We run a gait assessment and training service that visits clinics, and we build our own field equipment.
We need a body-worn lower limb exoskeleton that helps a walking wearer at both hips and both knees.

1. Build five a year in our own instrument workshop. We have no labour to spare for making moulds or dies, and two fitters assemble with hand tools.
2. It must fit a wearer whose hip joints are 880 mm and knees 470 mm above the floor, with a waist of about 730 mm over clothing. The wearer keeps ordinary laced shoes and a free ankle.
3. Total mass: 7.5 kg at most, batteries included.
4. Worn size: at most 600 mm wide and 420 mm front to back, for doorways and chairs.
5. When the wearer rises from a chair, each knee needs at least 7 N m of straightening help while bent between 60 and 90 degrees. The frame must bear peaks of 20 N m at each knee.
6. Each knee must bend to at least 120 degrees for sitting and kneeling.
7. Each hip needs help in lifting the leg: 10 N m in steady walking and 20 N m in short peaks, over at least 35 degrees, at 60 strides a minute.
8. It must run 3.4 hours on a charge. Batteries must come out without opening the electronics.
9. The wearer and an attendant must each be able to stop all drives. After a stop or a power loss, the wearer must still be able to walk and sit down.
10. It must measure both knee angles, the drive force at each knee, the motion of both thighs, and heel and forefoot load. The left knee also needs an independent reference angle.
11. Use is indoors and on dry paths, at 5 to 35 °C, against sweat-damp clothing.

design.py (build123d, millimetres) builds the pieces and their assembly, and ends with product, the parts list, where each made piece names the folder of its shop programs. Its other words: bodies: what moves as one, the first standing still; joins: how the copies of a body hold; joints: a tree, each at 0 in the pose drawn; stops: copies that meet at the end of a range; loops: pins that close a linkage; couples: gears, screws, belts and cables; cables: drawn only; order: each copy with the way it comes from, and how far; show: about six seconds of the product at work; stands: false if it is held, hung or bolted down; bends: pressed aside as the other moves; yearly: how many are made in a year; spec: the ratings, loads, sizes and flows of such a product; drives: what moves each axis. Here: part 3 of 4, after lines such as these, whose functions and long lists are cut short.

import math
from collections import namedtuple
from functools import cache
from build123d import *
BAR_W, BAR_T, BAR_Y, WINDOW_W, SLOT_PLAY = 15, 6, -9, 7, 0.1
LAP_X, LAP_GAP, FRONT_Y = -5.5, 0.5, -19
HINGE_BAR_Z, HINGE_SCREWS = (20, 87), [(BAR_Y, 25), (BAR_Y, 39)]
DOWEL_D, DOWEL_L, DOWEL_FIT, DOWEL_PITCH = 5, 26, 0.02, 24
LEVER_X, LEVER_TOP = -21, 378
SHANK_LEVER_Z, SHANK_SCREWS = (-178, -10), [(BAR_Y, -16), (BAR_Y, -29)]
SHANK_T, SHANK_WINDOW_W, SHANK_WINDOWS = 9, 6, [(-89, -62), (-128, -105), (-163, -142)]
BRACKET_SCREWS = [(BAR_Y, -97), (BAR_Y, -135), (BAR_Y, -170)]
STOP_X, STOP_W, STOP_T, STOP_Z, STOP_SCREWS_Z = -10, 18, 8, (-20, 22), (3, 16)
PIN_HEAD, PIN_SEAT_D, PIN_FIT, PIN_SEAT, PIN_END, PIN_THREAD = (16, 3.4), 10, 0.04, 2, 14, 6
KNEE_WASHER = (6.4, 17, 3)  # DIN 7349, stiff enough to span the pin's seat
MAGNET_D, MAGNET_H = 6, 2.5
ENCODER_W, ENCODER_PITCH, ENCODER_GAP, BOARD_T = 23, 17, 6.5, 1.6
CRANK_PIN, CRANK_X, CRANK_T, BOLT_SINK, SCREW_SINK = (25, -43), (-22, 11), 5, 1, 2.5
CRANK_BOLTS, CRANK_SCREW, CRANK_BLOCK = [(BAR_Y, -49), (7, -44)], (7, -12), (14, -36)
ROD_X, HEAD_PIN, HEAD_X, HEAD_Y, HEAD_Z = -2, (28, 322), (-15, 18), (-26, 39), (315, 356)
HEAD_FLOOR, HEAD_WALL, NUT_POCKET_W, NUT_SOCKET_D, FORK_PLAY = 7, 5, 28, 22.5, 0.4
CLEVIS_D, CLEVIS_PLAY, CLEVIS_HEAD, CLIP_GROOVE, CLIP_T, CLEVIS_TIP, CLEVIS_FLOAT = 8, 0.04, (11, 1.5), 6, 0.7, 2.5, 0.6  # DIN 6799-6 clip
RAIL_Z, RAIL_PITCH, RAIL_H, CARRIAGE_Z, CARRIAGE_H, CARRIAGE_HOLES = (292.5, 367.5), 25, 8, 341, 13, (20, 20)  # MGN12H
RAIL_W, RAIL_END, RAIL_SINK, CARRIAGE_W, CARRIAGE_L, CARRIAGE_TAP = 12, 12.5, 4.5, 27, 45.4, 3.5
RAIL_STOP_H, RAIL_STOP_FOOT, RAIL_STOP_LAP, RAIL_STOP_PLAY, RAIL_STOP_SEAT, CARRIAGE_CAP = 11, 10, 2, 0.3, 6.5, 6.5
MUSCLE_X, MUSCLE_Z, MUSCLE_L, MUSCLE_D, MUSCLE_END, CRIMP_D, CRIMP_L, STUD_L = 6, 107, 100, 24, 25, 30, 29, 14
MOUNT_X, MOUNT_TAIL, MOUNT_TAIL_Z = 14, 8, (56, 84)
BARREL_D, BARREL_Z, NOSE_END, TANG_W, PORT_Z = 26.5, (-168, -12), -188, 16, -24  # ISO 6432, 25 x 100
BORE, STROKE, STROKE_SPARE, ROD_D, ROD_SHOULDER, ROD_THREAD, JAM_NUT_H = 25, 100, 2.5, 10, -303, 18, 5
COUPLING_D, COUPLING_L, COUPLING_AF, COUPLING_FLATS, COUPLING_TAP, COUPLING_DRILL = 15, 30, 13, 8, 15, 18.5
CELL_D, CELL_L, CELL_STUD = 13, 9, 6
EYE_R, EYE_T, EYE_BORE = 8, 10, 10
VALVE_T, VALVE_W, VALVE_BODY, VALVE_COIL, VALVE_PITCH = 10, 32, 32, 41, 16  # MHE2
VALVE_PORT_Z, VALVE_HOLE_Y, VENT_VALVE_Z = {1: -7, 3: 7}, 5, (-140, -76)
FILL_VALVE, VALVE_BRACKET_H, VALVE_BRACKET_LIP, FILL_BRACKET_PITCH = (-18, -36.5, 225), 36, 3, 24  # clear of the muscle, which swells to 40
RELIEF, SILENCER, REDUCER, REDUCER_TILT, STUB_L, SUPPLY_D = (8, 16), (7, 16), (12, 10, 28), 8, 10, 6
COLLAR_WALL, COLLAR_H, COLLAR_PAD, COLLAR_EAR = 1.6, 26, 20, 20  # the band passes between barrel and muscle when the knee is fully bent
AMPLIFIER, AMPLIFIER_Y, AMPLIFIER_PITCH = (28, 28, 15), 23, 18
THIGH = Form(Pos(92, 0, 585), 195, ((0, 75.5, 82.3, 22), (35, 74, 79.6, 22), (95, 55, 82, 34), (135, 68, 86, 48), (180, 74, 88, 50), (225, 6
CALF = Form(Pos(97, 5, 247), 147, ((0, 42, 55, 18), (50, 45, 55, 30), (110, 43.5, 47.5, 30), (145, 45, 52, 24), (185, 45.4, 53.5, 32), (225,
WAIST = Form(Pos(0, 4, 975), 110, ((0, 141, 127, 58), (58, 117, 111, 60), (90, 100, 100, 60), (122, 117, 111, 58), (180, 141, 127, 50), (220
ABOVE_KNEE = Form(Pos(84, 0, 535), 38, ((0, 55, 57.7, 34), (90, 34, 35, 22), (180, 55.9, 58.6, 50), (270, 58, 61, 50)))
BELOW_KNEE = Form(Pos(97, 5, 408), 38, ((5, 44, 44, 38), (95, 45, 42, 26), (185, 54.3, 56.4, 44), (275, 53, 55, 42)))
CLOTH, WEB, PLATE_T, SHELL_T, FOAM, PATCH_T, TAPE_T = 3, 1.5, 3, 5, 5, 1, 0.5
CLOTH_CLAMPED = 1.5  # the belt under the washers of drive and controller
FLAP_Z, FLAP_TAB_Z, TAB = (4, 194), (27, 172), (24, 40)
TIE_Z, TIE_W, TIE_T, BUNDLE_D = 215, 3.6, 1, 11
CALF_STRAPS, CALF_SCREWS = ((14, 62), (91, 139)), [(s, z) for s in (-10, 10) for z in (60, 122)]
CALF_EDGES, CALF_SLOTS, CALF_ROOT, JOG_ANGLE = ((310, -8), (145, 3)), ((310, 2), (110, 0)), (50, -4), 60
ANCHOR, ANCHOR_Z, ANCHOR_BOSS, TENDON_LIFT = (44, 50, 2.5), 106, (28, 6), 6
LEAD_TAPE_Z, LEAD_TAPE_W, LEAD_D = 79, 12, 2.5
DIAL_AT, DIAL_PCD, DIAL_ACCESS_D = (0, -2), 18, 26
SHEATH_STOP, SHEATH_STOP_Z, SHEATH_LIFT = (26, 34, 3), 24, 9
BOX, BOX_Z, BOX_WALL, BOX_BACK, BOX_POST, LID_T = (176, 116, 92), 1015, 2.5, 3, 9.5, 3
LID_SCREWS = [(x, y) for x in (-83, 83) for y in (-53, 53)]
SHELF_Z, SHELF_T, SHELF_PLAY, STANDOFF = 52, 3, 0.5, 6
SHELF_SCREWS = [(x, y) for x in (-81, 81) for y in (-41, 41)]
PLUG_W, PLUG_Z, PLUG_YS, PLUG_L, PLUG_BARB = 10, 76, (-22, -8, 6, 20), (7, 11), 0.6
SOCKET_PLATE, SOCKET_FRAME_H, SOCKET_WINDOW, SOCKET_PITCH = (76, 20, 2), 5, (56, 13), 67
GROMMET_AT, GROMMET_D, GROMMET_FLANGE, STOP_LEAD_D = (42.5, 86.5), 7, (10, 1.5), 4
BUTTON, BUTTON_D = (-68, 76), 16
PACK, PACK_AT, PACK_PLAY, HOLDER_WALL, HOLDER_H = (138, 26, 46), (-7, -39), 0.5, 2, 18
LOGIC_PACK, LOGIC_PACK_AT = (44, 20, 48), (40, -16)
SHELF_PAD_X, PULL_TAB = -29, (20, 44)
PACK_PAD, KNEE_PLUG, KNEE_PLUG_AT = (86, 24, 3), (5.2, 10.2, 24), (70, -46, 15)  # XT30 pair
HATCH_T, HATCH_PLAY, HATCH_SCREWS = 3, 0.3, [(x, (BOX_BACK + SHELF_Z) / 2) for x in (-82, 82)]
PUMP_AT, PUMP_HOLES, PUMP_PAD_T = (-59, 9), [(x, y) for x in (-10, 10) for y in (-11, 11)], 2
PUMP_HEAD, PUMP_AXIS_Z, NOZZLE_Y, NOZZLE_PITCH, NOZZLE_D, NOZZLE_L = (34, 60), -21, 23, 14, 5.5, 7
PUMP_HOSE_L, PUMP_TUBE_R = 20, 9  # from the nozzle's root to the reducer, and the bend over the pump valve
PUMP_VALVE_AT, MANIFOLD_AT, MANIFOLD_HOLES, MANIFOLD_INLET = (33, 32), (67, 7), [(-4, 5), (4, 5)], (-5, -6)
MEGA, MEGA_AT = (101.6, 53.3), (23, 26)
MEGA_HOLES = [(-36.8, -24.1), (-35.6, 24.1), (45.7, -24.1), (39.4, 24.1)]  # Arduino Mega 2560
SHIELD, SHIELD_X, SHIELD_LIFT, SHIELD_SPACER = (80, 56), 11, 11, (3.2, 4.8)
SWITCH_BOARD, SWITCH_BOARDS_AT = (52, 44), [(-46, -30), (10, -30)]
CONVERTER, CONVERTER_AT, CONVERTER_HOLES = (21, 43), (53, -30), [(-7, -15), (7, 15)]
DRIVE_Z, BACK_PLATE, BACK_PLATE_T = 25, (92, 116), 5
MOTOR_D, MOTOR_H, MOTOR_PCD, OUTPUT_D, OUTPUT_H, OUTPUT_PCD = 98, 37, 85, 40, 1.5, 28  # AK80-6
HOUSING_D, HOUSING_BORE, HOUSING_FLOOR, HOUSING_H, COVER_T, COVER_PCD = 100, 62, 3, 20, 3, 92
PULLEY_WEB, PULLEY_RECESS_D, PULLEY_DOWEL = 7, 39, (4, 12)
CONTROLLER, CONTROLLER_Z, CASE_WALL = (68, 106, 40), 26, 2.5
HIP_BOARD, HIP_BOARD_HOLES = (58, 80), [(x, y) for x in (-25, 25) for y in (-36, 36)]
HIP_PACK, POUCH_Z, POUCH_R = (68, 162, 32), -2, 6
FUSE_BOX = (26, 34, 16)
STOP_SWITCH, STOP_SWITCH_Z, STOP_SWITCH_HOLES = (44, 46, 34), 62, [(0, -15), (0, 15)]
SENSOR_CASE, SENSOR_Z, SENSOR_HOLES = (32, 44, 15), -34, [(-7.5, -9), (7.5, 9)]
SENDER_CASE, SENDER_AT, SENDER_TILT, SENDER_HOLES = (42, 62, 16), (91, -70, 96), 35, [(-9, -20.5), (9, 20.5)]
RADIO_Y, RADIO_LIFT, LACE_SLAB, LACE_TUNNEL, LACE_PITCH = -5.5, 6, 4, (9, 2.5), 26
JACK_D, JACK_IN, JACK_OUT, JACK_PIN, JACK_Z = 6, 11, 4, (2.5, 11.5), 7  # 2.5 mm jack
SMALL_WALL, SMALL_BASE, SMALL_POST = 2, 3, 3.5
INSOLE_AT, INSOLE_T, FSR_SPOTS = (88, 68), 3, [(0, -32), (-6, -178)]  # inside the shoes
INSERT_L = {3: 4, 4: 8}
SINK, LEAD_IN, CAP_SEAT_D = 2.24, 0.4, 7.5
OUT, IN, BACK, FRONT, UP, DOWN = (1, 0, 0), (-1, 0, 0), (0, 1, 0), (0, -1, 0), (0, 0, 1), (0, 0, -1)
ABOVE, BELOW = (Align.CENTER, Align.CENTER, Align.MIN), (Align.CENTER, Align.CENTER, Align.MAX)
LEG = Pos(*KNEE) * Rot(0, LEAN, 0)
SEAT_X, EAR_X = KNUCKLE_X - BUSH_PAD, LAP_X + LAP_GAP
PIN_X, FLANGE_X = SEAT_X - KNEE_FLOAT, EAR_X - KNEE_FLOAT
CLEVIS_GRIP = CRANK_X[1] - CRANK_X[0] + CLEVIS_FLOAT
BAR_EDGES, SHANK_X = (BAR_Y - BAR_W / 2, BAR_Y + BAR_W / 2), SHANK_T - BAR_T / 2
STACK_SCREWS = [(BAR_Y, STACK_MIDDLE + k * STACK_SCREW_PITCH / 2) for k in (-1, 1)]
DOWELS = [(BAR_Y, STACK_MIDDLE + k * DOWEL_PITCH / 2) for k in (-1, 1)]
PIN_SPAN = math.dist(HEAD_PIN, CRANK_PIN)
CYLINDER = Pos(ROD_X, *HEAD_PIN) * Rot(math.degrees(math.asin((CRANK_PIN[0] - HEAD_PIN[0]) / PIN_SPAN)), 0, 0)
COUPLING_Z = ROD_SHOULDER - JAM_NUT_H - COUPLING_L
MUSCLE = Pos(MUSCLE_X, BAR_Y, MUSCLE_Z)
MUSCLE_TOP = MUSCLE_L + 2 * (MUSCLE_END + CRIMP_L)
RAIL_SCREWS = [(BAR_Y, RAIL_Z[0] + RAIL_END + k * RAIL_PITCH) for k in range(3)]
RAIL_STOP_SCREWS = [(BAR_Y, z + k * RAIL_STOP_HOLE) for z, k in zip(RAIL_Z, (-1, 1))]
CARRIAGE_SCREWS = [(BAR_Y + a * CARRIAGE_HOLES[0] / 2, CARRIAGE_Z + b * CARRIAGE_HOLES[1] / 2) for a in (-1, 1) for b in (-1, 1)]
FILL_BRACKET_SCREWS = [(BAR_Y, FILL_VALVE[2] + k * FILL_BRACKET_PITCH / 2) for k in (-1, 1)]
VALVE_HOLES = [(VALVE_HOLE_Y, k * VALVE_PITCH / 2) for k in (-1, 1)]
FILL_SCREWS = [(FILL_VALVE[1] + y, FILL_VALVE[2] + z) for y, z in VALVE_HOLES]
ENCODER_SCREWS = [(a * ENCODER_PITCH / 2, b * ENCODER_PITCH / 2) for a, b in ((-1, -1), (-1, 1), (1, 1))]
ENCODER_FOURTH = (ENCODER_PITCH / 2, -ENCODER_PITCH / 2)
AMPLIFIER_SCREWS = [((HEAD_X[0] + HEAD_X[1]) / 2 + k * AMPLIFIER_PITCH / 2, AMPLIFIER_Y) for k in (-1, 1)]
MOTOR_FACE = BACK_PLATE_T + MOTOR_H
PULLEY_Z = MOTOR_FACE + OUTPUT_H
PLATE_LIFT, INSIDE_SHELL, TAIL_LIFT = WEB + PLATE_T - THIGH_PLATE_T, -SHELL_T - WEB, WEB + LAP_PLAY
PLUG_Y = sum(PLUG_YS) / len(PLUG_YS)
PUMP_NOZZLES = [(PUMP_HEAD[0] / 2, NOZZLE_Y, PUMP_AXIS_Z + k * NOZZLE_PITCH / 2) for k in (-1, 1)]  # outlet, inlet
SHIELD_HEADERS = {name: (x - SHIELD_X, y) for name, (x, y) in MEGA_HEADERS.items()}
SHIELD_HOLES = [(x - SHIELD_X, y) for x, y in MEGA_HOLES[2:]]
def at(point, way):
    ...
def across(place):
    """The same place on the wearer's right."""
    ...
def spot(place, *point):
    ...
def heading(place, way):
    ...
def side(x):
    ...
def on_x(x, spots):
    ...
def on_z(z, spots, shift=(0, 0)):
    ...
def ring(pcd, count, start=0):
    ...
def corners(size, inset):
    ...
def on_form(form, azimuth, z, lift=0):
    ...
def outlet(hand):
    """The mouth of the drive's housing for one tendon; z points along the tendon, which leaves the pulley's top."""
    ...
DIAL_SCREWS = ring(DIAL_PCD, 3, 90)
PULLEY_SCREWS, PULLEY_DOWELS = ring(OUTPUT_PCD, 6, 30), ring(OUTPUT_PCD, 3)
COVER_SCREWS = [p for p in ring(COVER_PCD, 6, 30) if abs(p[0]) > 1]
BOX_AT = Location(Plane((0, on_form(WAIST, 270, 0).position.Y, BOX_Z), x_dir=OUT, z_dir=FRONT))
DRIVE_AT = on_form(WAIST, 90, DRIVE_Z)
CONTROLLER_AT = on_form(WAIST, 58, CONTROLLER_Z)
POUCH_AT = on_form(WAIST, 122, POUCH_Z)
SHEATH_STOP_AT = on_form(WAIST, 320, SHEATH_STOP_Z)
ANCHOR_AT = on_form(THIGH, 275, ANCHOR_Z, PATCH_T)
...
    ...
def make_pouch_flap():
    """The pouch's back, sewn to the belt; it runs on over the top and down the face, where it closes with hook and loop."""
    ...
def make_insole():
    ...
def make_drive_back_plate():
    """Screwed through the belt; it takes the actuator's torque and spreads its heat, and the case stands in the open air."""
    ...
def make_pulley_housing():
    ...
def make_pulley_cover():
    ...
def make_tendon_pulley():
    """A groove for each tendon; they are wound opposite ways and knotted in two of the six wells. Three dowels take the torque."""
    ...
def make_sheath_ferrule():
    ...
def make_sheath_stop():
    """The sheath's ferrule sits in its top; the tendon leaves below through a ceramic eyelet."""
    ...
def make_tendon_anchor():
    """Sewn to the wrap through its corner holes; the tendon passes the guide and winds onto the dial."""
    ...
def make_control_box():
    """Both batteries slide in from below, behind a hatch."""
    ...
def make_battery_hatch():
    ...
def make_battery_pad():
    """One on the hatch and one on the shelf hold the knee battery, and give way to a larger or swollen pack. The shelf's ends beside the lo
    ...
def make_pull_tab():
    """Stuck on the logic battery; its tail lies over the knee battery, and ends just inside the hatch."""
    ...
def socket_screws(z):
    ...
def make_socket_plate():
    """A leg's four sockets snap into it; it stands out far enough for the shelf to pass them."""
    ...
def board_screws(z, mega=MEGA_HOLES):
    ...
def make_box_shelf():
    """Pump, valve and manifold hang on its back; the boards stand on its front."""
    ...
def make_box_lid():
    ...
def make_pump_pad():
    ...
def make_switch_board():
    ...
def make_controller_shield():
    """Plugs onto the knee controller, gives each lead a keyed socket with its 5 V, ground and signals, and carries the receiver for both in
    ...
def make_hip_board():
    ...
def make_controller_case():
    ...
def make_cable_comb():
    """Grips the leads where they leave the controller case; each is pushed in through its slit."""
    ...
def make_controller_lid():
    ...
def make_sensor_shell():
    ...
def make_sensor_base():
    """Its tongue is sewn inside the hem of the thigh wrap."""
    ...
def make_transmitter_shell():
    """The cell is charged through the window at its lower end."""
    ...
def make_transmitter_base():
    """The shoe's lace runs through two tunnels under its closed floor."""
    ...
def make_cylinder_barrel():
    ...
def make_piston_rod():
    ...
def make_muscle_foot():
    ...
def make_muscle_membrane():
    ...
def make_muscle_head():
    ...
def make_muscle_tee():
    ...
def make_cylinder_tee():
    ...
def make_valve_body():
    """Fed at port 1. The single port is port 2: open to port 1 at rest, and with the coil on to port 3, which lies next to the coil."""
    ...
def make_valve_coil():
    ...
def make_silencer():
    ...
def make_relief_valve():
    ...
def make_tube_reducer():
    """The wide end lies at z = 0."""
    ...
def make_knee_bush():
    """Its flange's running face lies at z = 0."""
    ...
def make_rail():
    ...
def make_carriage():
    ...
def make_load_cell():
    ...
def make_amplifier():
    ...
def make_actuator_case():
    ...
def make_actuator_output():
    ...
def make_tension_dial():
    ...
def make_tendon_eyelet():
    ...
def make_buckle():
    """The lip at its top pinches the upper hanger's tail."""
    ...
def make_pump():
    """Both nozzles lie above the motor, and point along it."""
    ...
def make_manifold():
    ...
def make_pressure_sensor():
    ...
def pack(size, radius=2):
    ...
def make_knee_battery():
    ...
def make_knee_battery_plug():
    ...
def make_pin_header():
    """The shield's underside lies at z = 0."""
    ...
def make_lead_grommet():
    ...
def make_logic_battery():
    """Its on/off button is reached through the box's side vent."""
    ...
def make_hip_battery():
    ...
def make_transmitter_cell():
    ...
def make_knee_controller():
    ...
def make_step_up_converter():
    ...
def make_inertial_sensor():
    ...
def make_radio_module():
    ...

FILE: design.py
def make_loom_plug(key):
    """Socket and mated plug. The rib of each of the four keys stands elsewhere, so that a plug fits only its own socket."""
    (behind, ahead), half, catch = PLUG_L, PLUG_W / 2 - 0.1, -SOCKET_PLATE[2]
    with BuildPart() as plug:
        Box(2 * half, 2 * half, behind, align=BELOW)
        extrude(outline(Plane.XZ, [(-half - PLUG_BARB, catch), (-half, catch - 3), (half, catch - 3), (half + PLUG_BARB, catch)]), 2, both=True)
        extrude(panel(Plane.XY, PLUG_W + 1.5, PLUG_W + 1.5, 1), ahead)
        with Locations((0, 2.4 * (key - 1.5), 0)):
            Box(PLUG_W + 3.5, 1.2, ahead - 3, align=ABOVE)
    return plug.part


def make_cable_tie():
    """Goes round the loom's leads and through the two slots in the thigh plate."""
    r, top = BUNDLE_D / 2, WEB + PLATE_T + BUNDLE_D
    loop = lambda t: outline(side(0), [(-r - t, PLATE_LIFT - t), (r + t, PLATE_LIFT - t), (r + t, top + t, r + t - 0.1), (-r - t, top + t, r + t - 0.1)])
    with BuildPart() as tie:
        extrude(loop(TIE_T), TIE_W / 2, both=True)
        block((-3, 3), (r, r + 4.5), (top - BUNDLE_D, top - r))
        extrude(loop(0), TIE_W, both=True, mode=Mode.SUBTRACT)
    return tie.part


def make_stop_button():
    with BuildPart() as button:
        turned([(0, -24), (6, -24), (6, -12), (BUTTON_D / 2, -12), (BUTTON_D / 2, 0), (9.5, 0), (9.5, 2), (6, 2), (6, 4), (11, 4), (11, 9, 3), (0, 9)])
    return button.part


def make_button_nut():
    return nut(BUTTON_D, 18, 3)


def make_stop_switch():
    w, h, d = STOP_SWITCH
    with BuildPart() as switch:
        extrude(panel(Plane.XY, w, h, 4), d)
        boss([(0, 0, d)], UP, 12, 2)
        boss([(0, 0, d + 2)], UP, 26, 5)
        boss([(0, -h / 2, d / 2)], FRONT, 18, 9)
        boss([(0, -h / 2, d / 2)], FRONT, 10, 16)
        drill(on_z(0, STOP_SWITCH_HOLES), DOWN, 3, 7)
    return switch.part


def make_fuse_holder():
    """Its lid stands proud of the case."""
    w, h, d = FUSE_BOX
    with BuildPart() as holder:
        add(pack((w, h, d - 2)))
        extrude(panel(Plane.XY, w - 4, h - 4, 2), d)
    return holder.part


def make_battery_plug():
    return pack((16, 26, 8), 1)


def make_balance_plug():
    return pack((16, 10, 6), 0.5)


def make_force_sensor():
    with BuildPart() as film:
        Cylinder(9, 0.5, align=ABOVE)
    return film.part


def make_insole_jack():
    with BuildPart() as jack:
        turned([(0, -JACK_IN), (JACK_D / 2, -JACK_IN), (JACK_D / 2, 0), (JACK_D / 2 + 1, 0), (JACK_D / 2 + 1, JACK_OUT), (0, JACK_OUT)])
        drill([(0, 0, JACK_OUT)], UP, *JACK_PIN)
    return jack.part


@cache
def make_left_insole_lead():
    """Rises outside the ankle from the insole, and plugs into the transmitter's top."""
    top = Pos(*INSOLE_AT).inverse() * JACK_AT * Pos(0, 0, JACK_OUT)
    with BuildPart() as lead:
        with BuildLine():
            run = Spline((29, -70, INSOLE_T), (36, -76, 70), (30, -88, 138), spot(top, 0, 0, 8), tangents=(UP, heading(top, DOWN)))
        with BuildSketch(Plane.XY.offset(INSOLE_T)):
            with Locations((29, -70)):
                Circle(2)
        sweep(path=run)
        boss([top.position], heading(top, UP), JACK_D, 9)
        boss([top.position], heading(top, DOWN), *JACK_PIN)
        block((18, 32), (-82, -58), (INSOLE_T, INSOLE_T + 1))
    return lead.part


def make_right_insole_lead():
    return mirrored(make_left_insole_lead())


def goniometer_arm(plane, length, way):
    """A blade that lies on the inner side of the leg, from the knee axis along its facet."""
    plane = Plane(GONIOMETER_AT.inverse() * plane)
    hub = plane.to_local_coords(plane.intersect(Axis.X))
    extrude(panel(plane, 12, length, 5, (hub.X, hub.Y + way * (length / 2 - 6))), 2)


def make_goniometer_upper_arm():
    with BuildPart() as arm:
        goniometer_arm(on_form(THIGH, 180, 0, -CLOTH - 2), 140, 1)
        boss([(0.5, 0, 0)], IN, 22, 12)
        boss([(-11, 0, 0)], UP, 11, 34)
        drill([(0.5, 0, 0)], OUT, 6.1, 6)
    return arm.part


def make_goniometer_lower_arm():
    with BuildPart() as arm:
        goniometer_arm(on_form(CALF, 185, CALF.height, WEB), 125, -1)
        boss([(4, 0, 0)], IN, 6, 9.4)
    return arm.part


# ---------------------------------------------------------------- standard parts
def socket(z, af, depth):
    with BuildSketch(Plane.XY.offset(z)) as key:
        RegularPolygon(af / 2, 6, major_radius=False)
    extrude(key.sketch, -depth, mode=Mode.SUBTRACT)


@cache
def cap_screw(d, length):
    r = {2: 1.9, 3: 2.75, 4: 3.5}[d]
    with BuildPart() as screw:
        turned([(0, -length), (d / 2, -length), (d / 2, 0), (r, 0), (r, d), (0, d)])
        socket(d, {2: 1.5, 3: 2.5, 4: 3}[d], d / 2)
    return screw.part


@cache
def button_screw(d, length):
    r, h = 0.95 * d, 0.55 * d
    with BuildPart() as screw:
        turned([(0, -length), (d / 2, -length), (d / 2, 0), (r, 0), (r, 0.15 * h), (0.8 * r, 0.65 * h), (0.45 * r, h), (0, h)])
        socket(h, {3: 2, 4: 2.5}[d], h / 2)
    return screw.part


@cache
def flat_screw(d, length):
    with BuildPart() as screw:
        turned([(0, -length), (d / 2, -length), (d / 2, -d * (SINK - 1) / 2), (d * SINK / 2, 0), (0, 0)])
        socket(0, {3: 2, 4: 2.5}[d], d / 3)
    return screw.part


@cache
def tapping_screw(d, length):
    r, h = {2.2: (2.1, 1.8), 2.9: (2.8, 2.4)}[d]
    with BuildPart() as screw:
        turned([(0, -length), (0.1 * d, -length), (d / 2, 0.8 * d - length), (d / 2, 0), (r, 0), (r, h, h / 2), (0, h)])
    return screw.part


@cache
def nut(d, af, height):
    with BuildPart() as piece:
        with BuildSketch():
            RegularPolygon(af / 2, 6, major_radius=False)
            Circle(d / 2, mode=Mode.SUBTRACT)
        extrude(amount=height)
    return piece.part


@cache
def lock_nut(d, af, hexagon, height):
    r = 0.47 * af
    with BuildPart() as piece:
        add(nut(d, af, hexagon))
        turned([(d / 2, hexagon), (r, hexagon), (r, height - 0.6), (r - 0.6, height), (d / 2, height)])
    return piece.part


@cache
def dowel(d, length):
    with BuildPart() as pin:
        Cylinder(d / 2, length, align=ABOVE)
        chamfer(pin.edges().filter_by(GeomType.CIRCLE), d / 10)
    return pin.part


@cache
def sleeve(bore, d, z0, z1):
    """Washers, bushes, inserts, magnets and clips."""
    with BuildPart() as piece:
        turned([(bore / 2, z0), (d / 2, z0), (d / 2, z1), (bore / 2, z1)])
    return piece.part


def make_e_clip():
    with BuildPart() as clip:
        with BuildSketch():
            Circle(6)
            Circle(CLIP_GROOVE / 2, mode=Mode.SUBTRACT)
            Rectangle(7, 5.3, align=(Align.MIN, Align.CENTER), mode=Mode.SUBTRACT)
        extrude(amount=CLIP_T)
    return clip.part


# ---------------------------------------------------------------- assembly
def pair(piece, *places):
    """Copies on the left, then the same on the right."""
    return [p * piece for p in places] + [across(p) * piece for p in places]


def legs(piece, *places):
    return pair(piece, *(LEG * p for p in places))


def facing(points, way):
    return [at(p, way) for p in points]


def on(place, piece, points, way=UP):
    return [place * p * piece for p in facing(points, way)]


def turned_about(place):
    """A piece that is the same front and back serves the right leg turned half round."""
    return [place, Rot(0, 0, 180) * place]


def port(valve, number):
    """The mouth of port 1 or 3."""
    return valve * at((0, -VALVE_W / 2 - 3, VALVE_PORT_Z[number]), FRONT)


FLIP = Rot(180, 0, 0)
LEAD_TAPE_AT = LEG * Pos(LEVER_X, BAR_Y, LEAD_TAPE_Z)
RAIL_STOPS = [LEG * Pos(LEVER_X, BAR_Y, RAIL_Z[0]) * FLIP, LEG * Pos(LEVER_X, BAR_Y, RAIL_Z[1])]
COLLAR_PLACES = [LEG * COLLARS[0], across(LEG * COLLARS[1]) * Rot(0, 180, 0)]
ENCODER_PLACES = [LEG * ENCODER_AT, across(LEG * ENCODER_AT) * Rot(0, 0, 90)]
VALVE_PLACES = [LEG * FILL_VALVE_AT, across(LEG * FILL_VALVE_AT), *(p * VENT_VALVE_AT for p in COLLAR_PLACES), BOX_AT * PUMP_VALVE]
CLEVIS_PLACES = [at((HEAD_X[1], *HEAD_PIN), OUT), at((CRANK_X[1], *CRANK_PIN), OUT)]
MUSCLE_HEAD_AT = MUSCLE * Pos(0, 0, MUSCLE_TOP) * Rot(0, 180, 0)
MUSCLE_TEE_AT = MUSCLE * Pos(0, -12, MUSCLE_TOP - MUSCLE_END / 2) * Rot(90, 0, 0)
LEG_REDUCER_AT = MUSCLE_TEE_AT * Pos(0, -21.5, 14) * Rot(90 - REDUCER_TILT, 0, 0) * Pos(0, 0, STUB_L)
CYLINDER_TEE_AT = CYLINDER * Pos(0, BARREL_D / 2, PORT_Z) * Rot(-90, 0, 0)
AMPLIFIER_AT = Pos(sum(HEAD_X) / 2, AMPLIFIER_Y, HEAD_Z[1])
HOUSING_AT = DRIVE_AT * Pos(0, 0, MOTOR_FACE)
OUTLETS = [HOUSING_AT * outlet(hand) for hand in (-1, 1)]
STOP_MOUTH = SHEATH_STOP_AT * at((0, SHEATH_STOP[1] / 4, SHEATH_LIFT), BACK)
STOP_EXIT = SHEATH_STOP_AT * at((0, -SHEATH_STOP[1] / 4, SHEATH_LIFT), FRONT)
SOCKET_PLATES = [BOX_AT * Pos(k * (BOX[0] / 2 + SOCKET_FRAME_H), PLUG_Y, PLUG_Z) * Rot(0, k * 90, 0) for k in (1, -1)]
PLUG_PLACES = [place * Pos(0, y - PLUG_Y, SOCKET_PLATE[2]) for place in SOCKET_PLATES for y in PLUG_YS]
GROMMET = BOX_AT * at((-BOX[0] / 2, *GROMMET_AT), IN)
BUTTON_AT = BOX_AT * at((BUTTON[0], BOX[1] / 2, BUTTON[1]), BACK)
SHELF_AT = BOX_AT * Pos(0, 0, SHELF_Z)
HATCH_AT = BOX_AT * Pos(0, HATCH_T - BOX[1] / 2, HATCH_SCREWS[0][1]) * Rot(90, 0, 0)
BOARD_Z = SHELF_T + STANDOFF
SHIELD_AT = SHELF_AT * Pos(*MEGA_AT, BOARD_Z + BOARD_T) * Pos(SHIELD_X, 0, SHIELD_LIFT)
NOZZLE_AT = SHELF_AT * Pos(*PUMP_AT, -PUMP_PAD_T) * at(PUMP_NOZZLES[0], OUT)
PUMP_REDUCER_AT = NOZZLE_AT * Pos(0, 0, PUMP_HOSE_L)
HIP_BOARD_AT = CONTROLLER_AT * Pos(0, 0, 10)
FUSE_AT, BATTERY_PLUG_AT, BALANCE_PLUG_AT = Pos(0, 150, 905) * Rot(90, 0, 0), Pos(-52, 162, 845) * Rot(90, 0, 0) * Rot(0, 0, 30), Pos(-74, 162, 872) * Rot(90, 0, 0)
INSOLE = Pos(*INSOLE_AT)
SENSOR_BACK, SENDER_BACK = (place * Pos(0, 0, SMALL_BASE) for place in (SENSOR_AT, SENDER))
RADIO_AT = SENDER_BACK * Pos(0, RADIO_Y, 0)
FLAP_TABS = [on_form(THIGH, 95, z, 2 * WEB + TAIL_LIFT) * Pos(-8, 0, 0) for z in FLAP_TAB_Z]
TAB_PLACES = [FLAP_TABS[0], *(on_form(CALF, CALF_ROOT[0], sum(zs) / 2) for zs in CALF_STRAPS), FLAP_TABS[1]]

if __name__ == "__main__":
    insert3, insert4 = sleeve(3, 4, -INSERT_L[3], 0), sleeve(4, 5, -INSERT_L[4], 0)
    valve_body, valve_coil, clevis_pin = make_valve_body(), make_valve_coil(), make_clevis_pin()
    bracket, board, collar, silencer = make_encoder_bracket(), make_encoder_board(), make_valve_collar(), make_silencer()
    valve_bracket, relief, reducer, rail_stop = make_valve_bracket(), make_relief_valve(), make_tube_reducer(), make_rail_stop()
    lower_hanger, upper_hanger, socket_plate, battery_pad = make_lower_hanger(), make_upper_hanger(), make_socket_plate(), make_battery_pad()
    encoder_plug, vent_plug, fill_plug, amplifier_plug = map(make_loom_plug, range(4))
    ferrule, pin_header, insole, switch_board, buckle = make_sheath_ferrule(), make_pin_header(), make_insole(), make_switch_board(), make_buckle()
    sensor_base, inertial_sensor, mount, tab, lead_tape = make_sensor_base(), make_inertial_sensor(), make_muscle_mount(), make_hook_tab(), make_lead_tape()
    assembly = Compound(children=[
        WAIST.place * make_hip_belt(),  # Hip belt-1
        WAIST.place * make_belt_binding(),  # Belt binding-1
        WAIST.place * make_belt_pad(),  # Belt pad-1
        WAIST.place * make_waist_strap(),  # Waist strap-1
        *[p * upper_hanger for p in turned_about(Pos(HANGER_AT.position))],  # Upper hanger
        *[p * buckle for p in turned_about(BUCKLE_AT)],  # Buckle
        *[p * lower_hanger for p in turned_about(Pos(HANGER_AT.position))],  # Lower hanger
        DRIVE_AT * make_drive_back_plate(),  # Drive back plate-1
        DRIVE_AT * Pos(0, 0, BACK_PLATE_T) * make_actuator_case(),  # Hip actuator case-1
        DRIVE_AT * Pos(0, 0, PULLEY_Z) * make_actuator_output(),  # Hip actuator output-1
        *on(DRIVE_AT, flat_screw(3, 10), on_z(0, ring(MOTOR_PCD, 4, 45)), DOWN),  # Actuator screw
        HOUSING_AT * make_pulley_housing(),  # Pulley housing-1
        *on(HOUSING_AT, flat_screw(3, 8), on_z(HOUSING_FLOOR, ring(MOTOR_PCD, 4))),  # Housing screw
        DRIVE_AT * Pos(0, 0, PULLEY_Z) * make_tendon_pulley(),  # Tendon pulley-1
        *on(DRIVE_AT, dowel(*PULLEY_DOWEL), on_z(PULLEY_Z + PULLEY_WEB - PULLEY_DOWEL[1], PULLEY_DOWELS)),  # Pulley dowel
        *on(DRIVE_AT, sleeve(4.3, 9, 0, 0.8), on_z(PULLEY_Z + PULLEY_WEB, PULLEY_SCREWS)),  # Pulley washer
        *on(DRIVE_AT, cap_screw(4, 14), on_z(PULLEY_Z + PULLEY_WEB + 0.8, PULLEY_SCREWS)),  # Pulley screw
        HOUSING_AT * Pos(0, 0, HOUSING_H) * make_pulley_cover(),  # Pulley cover-1
        *on(HOUSING_AT, tapping_screw(2.9, 9.5), on_z(HOUSING_H + COVER_T, COVER_SCREWS)),  # Cover screw
        *[p * ferrule for p in (*OUTLETS, STOP_MOUTH, across(STOP_MOUTH))],  # Sheath ferrule
        *pair(make_sheath_stop(), SHEATH_STOP_AT),  # Sheath stop
        *pair(make_tendon_eyelet(), STOP_EXIT),  # Tendon eyelet
        *[p * insert3 for p in BELT_SCREWS[4:]],  # Belt insert
        *[p * Pos(0, 0, seat) * sleeve(3.2, 7, 0, 0.5) for places, seat in ((BELT_SCREWS, CLOTH_CLAMPED), (SWITCH_SCREWS, CLOTH)) for p in places],  # Belt washer
        *[p * Pos(0, 0, CLOTH_CLAMPED + 0.5) * button_screw(3, 6) for p in BELT_SCREWS],  # Belt screw
        CONTROLLER_AT * make_controller_case(),  # Controller case-1
        HIP_BOARD_AT * make_hip_board(),  # Hip controller board-1
        *on(HIP_BOARD_AT, tapping_screw(2.9, 9.5), on_z(BOARD_T, HIP_BOARD_HOLES)),  # Hip board screw
        CONTROLLER_AT * Pos(0, CASE_WALL - CONTROLLER[1] / 2, 0) * make_cable_comb(),  # Cable comb-1
        CONTROLLER_AT * Pos(0, 0, CONTROLLER[2]) * make_controller_lid(),  # Controller lid-1
        *on(CONTROLLER_AT, tapping_screw(2.9, 9.5), on_z(CONTROLLER[2] + CASE_WALL, corners(CONTROLLER, 5))),  # Controller lid screw
        POUCH_AT * make_battery_pouch(),  # Battery pouch-1
        POUCH_AT * Pos(0, 0, 2 * WEB) * make_hip_battery(),  # Hip battery-1
        POUCH_AT * make_pouch_flap(),  # Pouch flap-1
        STOP_SWITCH_AT * make_stop_switch(),  # Hip stop switch-1
        *[p * Pos(0, 0, CLOTH + 0.5) * button_screw(3, 10) for p in SWITCH_SCREWS],  # Stop switch screw
        FUSE_AT * make_fuse_holder(),  # Fuse holder-1
        BATTERY_PLUG_AT * make_battery_plug(),  # Battery plug-1
        BALANCE_PLUG_AT * make_balance_plug(),  # Balance plug-1
        BOX_AT * make_control_box(),  # Control box-1
        *on(BOX_AT, insert3, on_z(BOX[2], LID_SCREWS)),  # Lid insert
        BOX_AT * Pos(*PACK_AT, BOX_BACK) * make_knee_battery(),  # Knee battery-1

        BOX_AT * Pos(*LOGIC_PACK_AT, BOX_BACK) * make_logic_battery(),  # Logic battery-1
        BOX_AT * Pos(*LOGIC_PACK_AT, BOX_BACK + LOGIC_PACK[2]) * make_pull_tab(),  # Pull tab-1
        BOX_AT * Pos(*KNEE_PLUG_AT) * make_knee_battery_plug(),  # Knee battery plug-1
        HATCH_AT * make_battery_hatch(),  # Battery hatch-1
        *[p * Pos(0, 0, -PACK_PAD[2]) * battery_pad for p in (HATCH_AT * Pos(PACK_AT[0], 0), SHELF_AT * Pos(SHELF_PAD_X, PACK_AT[1]))],  # Battery pad
        *on(HATCH_AT, insert3, [(x, 0, 0) for x, _ in HATCH_SCREWS]),  # Hatch insert
        *on(HATCH_AT, flat_screw(3, 8), [(x, 0, HATCH_T) for x, _ in HATCH_SCREWS]),  # Hatch screw
        SHELF_AT * make_box_shelf(),  # Box shelf-1
        *on(SHELF_AT, tapping_screw(2.9, 9.5), on_z(SHELF_T, SHELF_SCREWS)),  # Shelf screw
        SHELF_AT * Pos(*PUMP_AT, -PUMP_PAD_T) * make_pump_pad(),  # Pump pad-1
        SHELF_AT * Pos(*PUMP_AT, -PUMP_PAD_T) * make_pump(),  # Air pump-1
        *on(SHELF_AT, button_screw(3, 10), on_z(SHELF_T, PUMP_HOLES, PUMP_AT)),  # Pump screw
        NOZZLE_AT * sleeve(SUPPLY_D, SUPPLY_D + 1.5, 1, NOZZLE_L - 1),  # Hose clip-1
        SHELF_AT * Pos(*MANIFOLD_AT) * make_manifold(),  # Manifold-1
        *on(SHELF_AT, button_screw(3, 8), on_z(SHELF_T, MANIFOLD_HOLES, MANIFOLD_AT)),  # Manifold screw
        SHELF_AT * Pos(*MANIFOLD_AT) * at((0, 10, -19), BACK) * make_pressure_sensor(),  # Pressure sensor-1
        *on(SHELF_AT, cap_screw(3, 16), on_z(-VALVE_T, PUMP_VALVE_SCREWS), DOWN),  # Pump valve screw
        *on(SHELF_AT, nut(3, 5.5, 2.4), on_z(SHELF_T, PUMP_VALVE_SCREWS)),  # Pump valve nut
        SHELF_AT * Pos(*MEGA_AT, BOARD_Z) * make_knee_controller(),  # Knee controller-1
        *[SHELF_AT * Pos(*p, BOARD_Z) * switch_board for p in SWITCH_BOARDS_AT],  # Switch board
        SHELF_AT * Pos(*CONVERTER_AT, BOARD_Z) * make_step_up_converter(),  # Step-up converter-1
        *on(SHELF_AT, tapping_screw(2.9, 9.5), board_screws(BOARD_Z + BOARD_T, MEGA_HOLES[:1])),  # Board screw
        SHIELD_AT * make_controller_shield(),  # Controller shield-1
        *[SHIELD_AT * Pos(*row) * pin_header for row in SHIELD_HEADERS.values()],  # Pin header
        *on(SHIELD_AT, sleeve(*SHIELD_SPACER, -SHIELD_LIFT, 0), on_z(0, SHIELD_HOLES)),  # Shield spacer
        *on(SHIELD_AT, tapping_screw(2.9, 22), on_z(BOARD_T, SHIELD_HOLES)),  # Shield screw
        *[p * socket_plate for p in SOCKET_PLATES],  # Socket plate
        *[c for p in SOCKET_PLATES for c in on(p, tapping_screw(2.9, 9.5), socket_screws(SOCKET_PLATE[2]))],  # Socket plate screw
        *[p * encoder_plug for p in PLUG_PLACES[0::4]],  # Loom plug
        *[p * vent_plug for p in PLUG_PLACES[1::4]],  # Vent plug
        *[p * fill_plug for p in PLUG_PLACES[2::4]],  # Fill plug
        *[p * amplifier_plug for p in PLUG_PLACES[3::4]],  # Amplifier plug
        GROMMET * make_lead_grommet(),  # Lead grommet-1
        BUTTON_AT * make_stop_button(),  # Stop button-1
        BUTTON_AT * Pos(0, 0, -BOX_WALL - 3) * make_button_nut(),  # Button nut-1
        BOX_AT * Pos(0, 0, BOX[2]) * make_box_lid(),  # Box lid-1
        *on(BOX_AT, button_screw(3, 8), on_z(BOX[2] + LID_T, LID_SCREWS)),  # Lid screw
        LEG * make_left_thigh_knuckle(),  # Left thigh knuckle-1
        across(LEG) * make_right_thigh_knuckle(),  # Right thigh knuckle-1
        *legs(make_knee_bush(), at((SEAT_X, 0, 0), OUT), at((FLANGE_X, 0, 0), IN)),  # Knee bush
        *legs(make_knee_pin(), at((PIN_X, 0, 0), OUT)),  # Knee pin
        *legs(sleeve(0, MAGNET_D, 0, MAGNET_H), at((PIN_X - PIN_HEAD[1], 0, 0), OUT)),  # Encoder magnet
        LEG * make_left_shank_knuckle(),  # Left shank knuckle-1
        across(LEG) * make_right_shank_knuckle(),  # Right shank knuckle-1
        *legs(sleeve(*KNEE_WASHER[:2], 0, KNEE_WASHER[2]), at((BAR_T / 2, 0, 0), OUT)),  # Knee washer
        *legs(lock_nut(PIN_THREAD, 10, 5.2, 7), at((BAR_T / 2 + KNEE_WASHER[2], 0, 0), OUT)),  # Knee nut
        *[p * bracket for p in ENCODER_PLACES],  # Encoder bracket
        *legs(board, ENCODER_AT * Pos(0, 0, ENCODER_GAP)),  # Encoder board
        *legs(cap_screw(2, 12), *facing(on_x(SEAT_X - ENCODER_GAP - BOARD_T, ENCODER_SCREWS), IN)),  # Encoder screw
        *legs(tapping_screw(2.2, 6.5), at((SEAT_X - ENCODER_GAP - BOARD_T, *ENCODER_FOURTH), IN)),  # Encoder corner screw
        *legs(make_extension_stop(), Pos(STOP_X, FRONT_Y, 0)),  # Extension stop
        *legs(make_stop_buffer(), Pos(STOP_X, FRONT_Y, 0)),  # Stop buffer
        *legs(flat_screw(4, 16), *facing([(STOP_X, FRONT_Y - STOP_T, z) for z in STOP_SCREWS_Z], FRONT)),  # Stop screw
        *legs(make_hinge_bar(), Pos(LAP_X + BAR_T / 2, 0, 0)),  # Hinge bar
        *legs(button_screw(4, 16), *facing(on_x(LAP_X + BAR_T, HINGE_SCREWS), OUT)),  # Hinge bar screw
        *legs(make_lever_spacer(), Pos((LAP_X + LEVER_X) / 2, 0, 0)),  # Lever spacer
        *legs(dowel(DOWEL_D, DOWEL_L), *facing(on_x((LAP_X + LEVER_X - DOWEL_L) / 2, DOWELS), OUT)),  # Stack dowel
        *legs(make_thigh_lever(), Pos(LEVER_X - BAR_T / 2, 0, 0)),  # Thigh lever
        LEG * Pos(0, BAR_Y, 0) * mount,  # Muscle mount-1
        across(LEG) * Pos(0, BAR_Y, 0) * Rot(0, 0, 180) * mount,  # Muscle mount-2
        *legs(button_screw(4, 35), *facing(on_x(LAP_X + BAR_T + MOUNT_TAIL, STACK_SCREWS), OUT)),  # Stack screw
        *[p * lead_tape for p in (LEAD_TAPE_AT, across(LEAD_TAPE_AT) * Rot(0, 0, 180))],  # Lead tape
        *legs(make_rail(), Pos(LEVER_X, BAR_Y, 0) * Rot(0, 0, -90)),  # Rail
        *legs(cap_screw(3, 8), *facing(on_x(LEVER_X + RAIL_H - RAIL_SINK, RAIL_SCREWS), OUT)),  # Rail screw
        *[p * rail_stop for p in (*RAIL_STOPS, *(across(p) * Rot(0, 0, 180) for p in RAIL_STOPS))],  # Rail stop
        *legs(cap_screw(4, 12), *facing(on_x(LEVER_X + RAIL_STOP_SEAT, RAIL_STOP_SCREWS), OUT)),  # Rail stop screw
        *legs(make_carriage(), Pos(LEVER_X, BAR_Y, CARRIAGE_Z) * Rot(0, 0, -90)),  # Carriage
        LEG * make_left_head_block(),  # Left head block-1
        across(LEG) * make_right_head_block(),  # Right head block-1
        *legs(flat_screw(3, 8), *facing(on_x(LEVER_X + CARRIAGE_H + HEAD_WALL, CARRIAGE_SCREWS), OUT)),  # Head screw
        *legs(make_muscle_foot(), MUSCLE),  # Muscle foot
        *legs(make_muscle_membrane(), MUSCLE * Pos(0, 0, MUSCLE_END + CRIMP_L)),  # Muscle membrane
        *legs(make_muscle_head(), MUSCLE_HEAD_AT),  # Muscle head
        *legs(nut(10, 16, JAM_NUT_H), Pos(MUSCLE_X, BAR_Y, HEAD_Z[0] + HEAD_FLOOR)),  # Muscle nut
        *legs(make_muscle_tee(), MUSCLE_TEE_AT),  # Muscle tee
        *legs(make_amplifier(), AMPLIFIER_AT),  # Load cell amplifier
        *legs(cap_screw(3, 8), *facing(on_z(HEAD_Z[1] + 3, AMPLIFIER_SCREWS), UP)),  # Amplifier screw
        *[p * valve_body for p in VALVE_PLACES],  # Valve body
        *[p * valve_coil for p in VALVE_PLACES],  # Valve coil
        *[port(p, 3) * relief for p in VALVE_PLACES[:2]],  # Relief valve
        *[p * at((0, VALVE_W / 2 + 1.5, 0), BACK) * silencer for p in VALVE_PLACES[2:4]],  # Silencer
        *[p * reducer for p in (LEG * LEG_REDUCER_AT, across(LEG * LEG_REDUCER_AT), PUMP_REDUCER_AT)],  # Tube reducer
        LEG * Pos(0, 0, FILL_VALVE[2]) * valve_bracket,  # Valve bracket-1
        across(LEG) * Pos(0, 0, FILL_VALVE[2]) * Rot(0, 180, 0) * valve_bracket,  # Valve bracket-2
        *legs(flat_screw(3, 8), *facing(on_x(LEVER_X + VALVE_BRACKET_LIP, FILL_BRACKET_SCREWS), OUT)),  # Valve bracket screw
        *legs(insert3, *facing(on_x(FILL_VALVE[0] - VALVE_T / 2, FILL_SCREWS), OUT)),  # Fill valve insert
        *legs(cap_screw(3, 14), *facing(on_x(FILL_VALVE[0] + VALVE_T / 2, FILL_SCREWS), OUT)),  # Fill valve screw
        *legs(make_cylinder_barrel(), CYLINDER),  # Cylinder barrel
        *legs(make_piston_rod(), CYLINDER),  # Piston rod
        *legs(make_cylinder_tee(), CYLINDER_TEE_AT),  # Cylinder tee
        *[p * collar for p in COLLAR_PLACES],  # Valve collar
        *[c for p in COLLAR_PLACES for c in on(p, insert3, [(COLLAR_EAR, 5, 0), *((0, COLLAR_PAD, z) for _, z in VALVE_HOLES)], BACK)],  # Collar insert
        *[c for p in COLLAR_PLACES for c in on(p, cap_screw(3, 10), [(COLLAR_EAR, -5, 0)], FRONT)],  # Collar screw
        *[c for p in COLLAR_PLACES for c in on(p, cap_screw(3, 14), [(0, COLLAR_PAD + VALVE_T, z) for _, z in VALVE_HOLES], BACK)],  # Vent valve screw
        *legs(nut(10, 16, JAM_NUT_H), CYLINDER * Pos(0, 0, COUPLING_Z + COUPLING_L)),  # Jam nut
        *legs(make_rod_coupling(), CYLINDER * Pos(0, 0, COUPLING_Z)),  # Rod coupling
        *legs(make_load_cell(), CYLINDER * Pos(0, 0, COUPLING_Z - CELL_L)),  # Load cell
        *legs(make_rod_eye(), CYLINDER * Pos(0, 0, -PIN_SPAN)),  # Rod eye
        *legs(sleeve(CLEVIS_D + 0.02, EYE_BORE + 0.04, -EYE_T / 2, EYE_T / 2), at((ROD_X, *CRANK_PIN), OUT)),  # Eye bush
        *legs(clevis_pin, *CLEVIS_PLACES),  # Clevis pin
        *legs(make_e_clip(), *(p * Pos(0, 0, -CLEVIS_GRIP - 0.05 - CLIP_T) for p in CLEVIS_PLACES)),  # E-clip
        *legs(make_shank_lever(), Pos(SHANK_X - SHANK_T / 2, 0, 0)),  # Shank lever
        *legs(button_screw(4, 16), *facing(on_x(SHANK_X, SHANK_SCREWS), OUT)),  # Shank lever screw
        LEG * make_left_outer_crank(),  # Left outer crank-1
        across(LEG) * make_right_outer_crank(),  # Right outer crank-1
        LEG * make_left_inner_crank(),  # Left inner crank-1
        across(LEG) * make_right_inner_crank(),  # Right inner crank-1
        *legs(button_screw(4, 20), *facing(on_x(CRANK_X[1] - BOLT_SINK, CRANK_BOLTS), OUT)),  # Crank bolt
        *legs(button_screw(4, 12), at((CRANK_X[1] - SCREW_SINK, *CRANK_SCREW), OUT)),  # Crank screw
        LEG * make_left_calf_bracket(),  # Left calf bracket-1
        across(LEG) * make_right_calf_bracket(),  # Right calf bracket-1
        *legs(insert4, *facing(on_x(-BAR_T / 2, BRACKET_SCREWS), OUT)),  # Bracket insert
        *legs(button_screw(4, 16), *facing(on_x(SHANK_X, BRACKET_SCREWS), OUT)),  # Bracket screw
        CALF.place * make_left_calf_shell(),  # Left calf shell-1
        across(CALF.place) * make_right_calf_shell(),  # Right calf shell-1
        *pair(insert4, *SHELL_SCREWS),  # Shell insert
        *pair(flat_screw(4, 12), *(p * Pos(0, 0, SHELL_T) for p in SHELL_SCREWS)),  # Shell screw
        CALF.place * make_left_calf_pad(),  # Left calf pad-1
        across(CALF.place) * make_right_calf_pad(),  # Right calf pad-1
        CALF.place * make_left_lower_calf_strap(),  # Left lower calf strap-1
        across(CALF.place) * make_right_lower_calf_strap(),  # Right lower calf strap-1
        CALF.place * make_left_upper_calf_strap(),  # Left upper calf strap-1
        across(CALF.place) * make_right_upper_calf_strap(),  # Right upper calf strap-1
        THIGH.place * make_left_thigh_plate(),  # Left thigh plate-1
        across(THIGH.place) * make_right_thigh_plate(),  # Right thigh plate-1
        *pair(button_screw(4, 8), *(THIGH.place * p for p in plate_screws())),  # Plate screw
        *pair(make_cable_tie(), TIE_AT),  # Cable tie
        THIGH.place * make_left_thigh_wrap(),  # Left thigh wrap-1
        across(THIGH.place) * make_right_thigh_wrap(),  # Right thigh wrap-1
        THIGH.place * make_left_anchor_patch(),  # Left anchor patch-1
        across(THIGH.place) * make_right_anchor_patch(),  # Right anchor patch-1
        THIGH.place * make_left_lower_thigh_strap(),  # Left lower thigh strap-1
        across(THIGH.place) * make_right_lower_thigh_strap(),  # Right lower thigh strap-1
        THIGH.place * make_left_upper_thigh_strap(),  # Left upper thigh strap-1
        across(THIGH.place) * make_right_upper_thigh_strap(),  # Right upper thigh strap-1
        THIGH.place * make_left_wrap_flap(),  # Left wrap flap-1
        across(THIGH.place) * make_right_wrap_flap(),  # Right wrap flap-1
        *pair(tab, *TAB_PLACES),  # Hook tab
        POUCH_AT * Pos(16, 0, HIP_PACK[2] + 4 * WEB) * tab,  # Hook tab-9
        *pair(make_tendon_anchor(), ANCHOR_AT),  # Tendon anchor
        *pair(make_tension_dial(), ANCHOR_AT * Pos(*DIAL_AT, ANCHOR_BOSS[1])),  # Tension dial
        *pair(flat_screw(3, 10), *(ANCHOR_AT * Pos(*p) * FLIP for p in on_z(0, DIAL_SCREWS, DIAL_AT))),  # Dial screw
        *[p * sensor_base for p in turned_about(SENSOR_AT)],  # Sensor base
        *[p * inertial_sensor for p in turned_about(SENSOR_BACK * Pos(0, 0, 4))],  # Inertial sensor
        *[c for p in turned_about(SENSOR_BACK) for c in on(p, tapping_screw(2.2, 6.5), on_z(4 + BOARD_T, SENSOR_HOLES))],  # Sensor screw
        *pair(make_sensor_shell(), SENSOR_BACK),  # Sensor shell
        *pair(tapping_screw(2.2, 9.5), *(SENSOR_AT * Pos(*p) * FLIP for p in corners(SENSOR_CASE, SMALL_POST))),  # Sensor shell screw
        ABOVE_KNEE.place * make_upper_goniometer_band(),  # Upper goniometer band-1
        BELOW_KNEE.place * make_lower_goniometer_band(),  # Lower goniometer band-1
        GONIOMETER_AT * make_goniometer_upper_arm(),  # Goniometer upper arm-1
        GONIOMETER_AT * make_goniometer_lower_arm(),  # Goniometer lower arm-1
        INSOLE * Pos(0, 0, INSOLE_T / 2) * insole,  # Insole-1
        across(INSOLE) * Pos(0, 0, INSOLE_T / 2) * Rot(0, 180, 0) * insole,  # Insole-2
        *pair(make_force_sensor(), *(INSOLE * Pos(*p, INSOLE_T) for p in FSR_SPOTS)),  # Force sensor
        INSOLE * make_left_insole_lead(),  # Left insole lead-1
        across(INSOLE) * make_right_insole_lead(),  # Right insole lead-1
        *pair(make_transmitter_base(), SENDER),  # Transmitter base
        *pair(make_transmitter_cell(), RADIO_AT),  # Transmitter cell
        *pair(make_radio_module(), RADIO_AT * Pos(0, 0, RADIO_LIFT)),  # Radio module

        *[c for p in (RADIO_AT, across(RADIO_AT)) for c in on(p, tapping_screw(2.2, 6.5), on_z(RADIO_LIFT + BOARD_T, SENDER_HOLES))],  # Radio screw
        *pair(make_transmitter_shell(), SENDER_BACK),  # Transmitter shell
        *pair(make_insole_jack(), JACK_AT),  # Insole jack
        *pair(tapping_screw(2.2, 13), *(SENDER * Pos(*p, -LACE_SLAB) * FLIP for p in corners(SENDER_CASE, SMALL_POST))),  # Transmitter screw
    ])


# ---------------------------------------------------------------- product
SIDES = ("left", "right")
BLACK, ALUMINIUM, STEEL = "black plastic", "aluminium", "stainless steel"


def made(material, finish, *names):
    return {name: {"folder": name.lower().replace(" ", "_"), "material": material, "finish": finish} for name in names}


def handed(*names):
    return [f"{hand} {name}" for name in names for hand in ("Left", "Right")]


def standard(part, *names):
    return {name: {"bought": part} for name in names}


def unit(part, finish, grams, threads=(), **more):
    return {"bought": part, "finish": finish, "grams": grams, **({"threads": list(threads)} if threads else {}), **more}


def thread(male, d, pitch, start, way, length):
    return {"male": male, "d": d, "pitch": pitch, "from": list(start), "to": list(Vector(start) + Vector(way) * length)}


def tapped(points, way, d, depth):
    return [thread(False, d, {3: 0.5, 4: 0.7}[d], p, way, -depth) for p in points]


CYLINDER_NAME = "pneumatic cylinder ISO 6432, bore 25, stroke 100, 10 bar"
MUSCLE_NAME = "fluidic muscle DMSP-20-100N, air reservoir"
VALVE_NAME = "solenoid valve MHE2-MS1H-3/2O-QS-4-K, 24 V 1.25 W"
ACTUATOR_NAME = "brushless actuator AK80-6 with planetary gear 6:1, driver and encoder, 6 N m rated, 12 N m peak"
RAIL_NAME, GONIOMETER_NAME, BUTTON_NAME = "profile rail MGN12 with MGN12H carriage", "goniometer with potentiometer 10k", "emergency stop button 16 mm, 1 NC, 5 A"
STUD = thread(True, 10, 1.25, (0, 0, 0), DOWN, STUD_L)

pieces = {
    **made("aluminium 7075-T6", ALUMINIUM, "Thigh lever", "Hinge bar", "Shank lever", *handed("thigh knuckle", "shank knuckle"), "Rod coupling", "Rod eye"),
    **made("aluminium 6061-T6", ALUMINIUM, "Lever spacer", "Muscle mount", "Rail stop", *handed("outer crank", "inner crank", "head block")),
    **made("aluminium 6061-T6", "black paint", "Extension stop", "Drive back plate"),
    **made("aluminium 5052-H32", "black paint", *handed("thigh plate")),
    **made("stainless steel 303", STEEL, "Knee pin", "Clevis pin"),
    **made("brass C360", "nickel", "Sheath ferrule"),
    **made("PETG", BLACK, *handed("calf bracket", "calf shell"), "Encoder bracket", "Valve collar", "Valve bracket", "Socket plate", "Pulley housing", "Pulley cover",
           "Tendon pulley", "Sheath stop", "Tendon anchor", "Control box", "Box shelf", "Box lid", "Battery hatch", "Controller case", "Controller lid", "Sensor base", "Sensor shell", "Transmitter base", "Transmitter shell"),
    **made("fabric", "#26262a fabric", "Hip belt", "Belt binding", *handed("thigh wrap", "anchor patch", "wrap flap"), "Battery pouch", "Pouch flap"),
    **made("fabric", "#303034 fabric", "Waist strap", "Upper hanger", "Lower hanger", *handed("lower thigh strap", "upper thigh strap", "lower calf strap", "upper calf strap")),
    **made("fabric", "#141416 fabric", "Hook tab", "Upper goniometer band", "Lower goniometer band", "Pull tab", "Lead tape"),
    **made("foam", "#303034 foam", "Belt pad", *handed("calf pad"), "Insole", "Battery pad"),
    **made("rubber NBR", "black rubber", "Stop buffer", "Pump pad", "Cable comb"),
    **made("FR4", "white plastic", "Encoder board"),
    **made("FR4", "green plastic", "Switch board", "Hip controller board", "Controller shield"),
    "Cylinder barrel": unit(CYLINDER_NAME, STEEL, 128, [thread(False, 9.7, 0.907, (0, BARREL_D / 2, PORT_Z), FRONT, 6.5)], material="stainless steel 304"),
    "Piston rod": unit(CYLINDER_NAME, STEEL, 110, [thread(True, 10, 1.25, (0, 0, ROD_SHOULDER), DOWN, ROD_THREAD)], material="stainless steel 304"),
    "Muscle foot": unit(MUSCLE_NAME, ALUMINIUM, 85, [STUD], material="aluminium"),
    "Muscle membrane": unit(MUSCLE_NAME, "black rubber", 30, material="rubber CR"),
    "Muscle head": unit(MUSCLE_NAME, ALUMINIUM, 85, [STUD, thread(False, 13.2, 1.337, (0, -12, MUSCLE_END / 2), BACK, 8)], material="aluminium"),
    "Muscle tee": unit("push-in T fitting G1/4, tube 6", BLACK, 14, [thread(True, 13.2, 1.337, (0, 0, 0), DOWN, 7)]),
    "Cylinder tee": unit("push-in T fitting G1/8, tube 4", BLACK, 9, [thread(True, 9.7, 0.907, (0, 0, 0), DOWN, 5.5)]),
    "Valve body": unit(VALVE_NAME, ALUMINIUM, 25, material="aluminium"),
    "Valve coil": unit(VALVE_NAME, BLACK, 35),
    "Silencer": unit("porous silencer with a stem for a 4 mm push-in port", "light grey plastic", 0.6),
    "Relief valve": unit("miniature relief valve, set to 8 bar, 150 l/min, with a stem for a 4 mm push-in port", "nickel", 5, material="brass C360"),
    "Tube reducer": unit("push-in reducer, tube 6 to 4", BLACK, 4),
    "Hose clip": unit("single-ear hose clip 7.5", STEEL, 0.5, material="stainless steel 304"),
    "Cable tie": unit("cable tie 3.6 x 100", BLACK, 0.3),
    "Rail": unit(RAIL_NAME, "steel", 49, material="steel"),
    "Carriage": unit(RAIL_NAME, "steel", 54, tapped([(x, CARRIAGE_H, z) for x, z in corners(CARRIAGE_HOLES, 0)], BACK, 3, CARRIAGE_TAP), material="steel"),
    "Load cell": unit("load cell ZMME-S, 100 kg, M5", "#2b86c5 paint", 10, [thread(True, 5, 0.8, (0, 0, 0), DOWN, CELL_STUD), thread(True, 5, 0.8, (0, 0, CELL_L), UP, CELL_STUD)], material="stainless steel 304"),
    "Load cell amplifier": unit("strain gauge amplifier ICA2H in a case, 8.5 to 28 V", ALUMINIUM, 16, material="aluminium"),
    "Knee bush": unit("flanged polymer plain bearing iglidur W300, 12 x 14 x 7, 60 MPa", "#d8c24a plastic", 0.6, material="acetal (POM)"),
    "Knee washer": unit("heavy washer DIN 7349 M6", "zinc steel", 4.6, material="steel"),
    "Eye bush": unit("polymer plain bearing 8 x 10 x 10", "#d8c24a plastic", 0.4, material="acetal (POM)"),
    "Hip actuator case": unit(ACTUATOR_NAME, "black paint", 425, tapped(on_z(0, ring(MOTOR_PCD, 4, 45)), DOWN, 3, 6) + tapped(on_z(MOTOR_H, ring(MOTOR_PCD, 4)), UP, 3, 6), material="aluminium"),
    "Hip actuator output": unit(ACTUATOR_NAME, "steel", 60, tapped(on_z(0, PULLEY_SCREWS), UP, 4, 7), material="steel"),
    "Tension dial": unit("lace tensioning dial with ratchet", BLACK, 9, tapped(on_z(0, DIAL_SCREWS), DOWN, 3, 5.5)),
    "Tendon eyelet": unit("flanged ceramic eyelet, bore 2.5, polished", "white plastic", 0.8, material="ceramic"),
    "Buckle": unit("side-release buckle with ladder lock for 25 mm webbing", BLACK, 10, material="acetal (POM)"),
    "Air pump": unit("diaphragm air pump BD-04A-20L, 12 V 15 W, 3.5 bar", "light grey plastic", 260, tapped(on_z(0, PUMP_HOLES), UP, 3, 7)),
    "Manifold": unit("manifold with push-in ports 4, 6 and 6, a G1/8 gauge port and a 5.5 bar relief with a vent ring", ALUMINIUM, 25, tapped(on_z(0, MANIFOLD_HOLES), UP, 3, 7) + [thread(False, 9.7, 0.907, (0, 10, -19), FRONT, 8)], material="aluminium"),
    "Pressure sensor": unit("pressure sensor 0-10 bar, 5 V, G1/8", STEEL, 35, [thread(True, 9.7, 0.907, (0, 0, 0), DOWN, 7)], material="stainless steel 304"),
    "Knee battery": unit("LiPo battery 3S 11.1 V 4.6 Ah with protection, thermistor and 5 A fuse", "#3a4a8c plastic", 330),
    "Knee battery plug": unit("XT30 plug pair", "#e8b820 plastic", 2),
    "Logic battery": unit("LiPo battery 5 V 2.2 Ah with protection, thermistor, on/off button and plug", "#3a4a8c plastic", 70),
    "Hip battery": unit("LiPo battery 4S 14.8 V 3.7 Ah in a padded case, with protection and thermistor", BLACK, 430),
    "Transmitter cell": unit("LiPo cell 3.7 V 0.4 Ah with protection and thermistor", ALUMINIUM, 9),
    "Knee controller": unit("Arduino Mega 2560 board", "#1c6f9c plastic", 37),
    "Step-up converter": unit("DC-DC step-up converter module 12 V to 24 V, 2 A", "#1c4f9c plastic", 12),
    "Inertial sensor": unit("BNO055 inertial sensor module, 3.3 V", "#1c4f9c plastic", 3),
    "Radio module": unit("Bluetooth microcontroller module nRF52840 with USB charger and 13k input pull-ups, 3.7 V", "#1c4f9c plastic", 6),
    "Force sensor": unit("force-sensing resistor FSR07BE", "#c8b070 plastic", 0.5),
    **{name: unit("insole lead with plug and flat tail", "black plastic", 6) for name in handed("insole lead")},
    "Insole jack": unit("panel jack 2.5 mm, 3 poles", STEEL, 1),
    **{name: unit(f"snap-in panel socket with latching plug and cord grip, {poles} poles, key {key}", "white plastic", 3)
       for name, poles, key in (("Loom plug", 4, "A"), ("Vent plug", 2, "B"), ("Fill plug", 2, "C"), ("Amplifier plug", 3, "D"))},
    "Pin header": unit("pin header 2.54 mm, 1 x 8", BLACK, 0.5),
    "Shield spacer": unit("nylon spacer 3.2 x 4.8 x 11", "white plastic", 0.2, material="PA6"),
    "Lead grommet": unit("grommet with cord grip for a 4 mm lead", "black rubber", 0.5, material="rubber NBR"),
    "Stop button": unit(BUTTON_NAME, "#c0281e plastic", 14, [thread(True, BUTTON_D, 1, (0, 0, 0), DOWN, 12)]),
    "Button nut": unit("panel nut M16 x 1", BLACK, 1, [thread(False, BUTTON_D, 1, (0, 0, 0), UP, 3)]),
    "Hip stop switch": unit("emergency stop switch in a case, 1 NC, 20 A", BLACK, 55, tapped(on_z(0, STOP_SWITCH_HOLES), DOWN, 3, 7)),
    "Fuse holder": unit("in-line junction box with 10 A and 2 A blade fuses and a 20 A relay, coil 12 V 0.6 W", BLACK, 20),
    "Battery plug": unit("XT60 plug pair", "#e8b820 plastic", 7),
    "Balance plug": unit("JST XH balance plug, 5 poles", "white plastic", 1),
    "Goniometer upper arm": unit(GONIOMETER_NAME, BLACK, 14),
    "Goniometer lower arm": unit(GONIOMETER_NAME, BLACK, 5),
    **standard("MAGNET 6x2.5", "Encoder magnet"),
    **standard("DIN6799 6", "E-clip"),
    **standard(f"ISO2338 {DOWEL_D}x{DOWEL_L}", "Stack dowel"),
    **standard("ISO2338 4x12", "Pulley dowel"),
    **standard("INSERT M3x4", "Belt insert", "Lid insert", "Hatch insert", "Collar insert", "Fill valve insert"),
    **standard("INSERT M4x8", "Bracket insert", "Shell insert"),
    **standard("ISO7089 M3", "Belt washer"),
    **standard("ISO7089 M4", "Pulley washer"),
    **standard("ISO4032 M3", "Pump valve nut"),
    **standard("ISO7040 M6", "Knee nut"),
    **standard("ISO4035 M10x1.25", "Muscle nut"),
    "Jam nut": {"bought": "ISO4035 M10x1.25", "finish": "blackened steel"},
    # Screws into metal go in with removable thread lock.
    **standard("ISO4762 M2x12", "Encoder screw"),
    **standard("ISO4762 M3x8", "Rail screw", "Amplifier screw"),
    **standard("ISO4762 M3x10", "Collar screw"),
    **standard("ISO4762 M3x14", "Fill valve screw", "Vent valve screw"),
    **standard("ISO4762 M3x16", "Pump valve screw"),
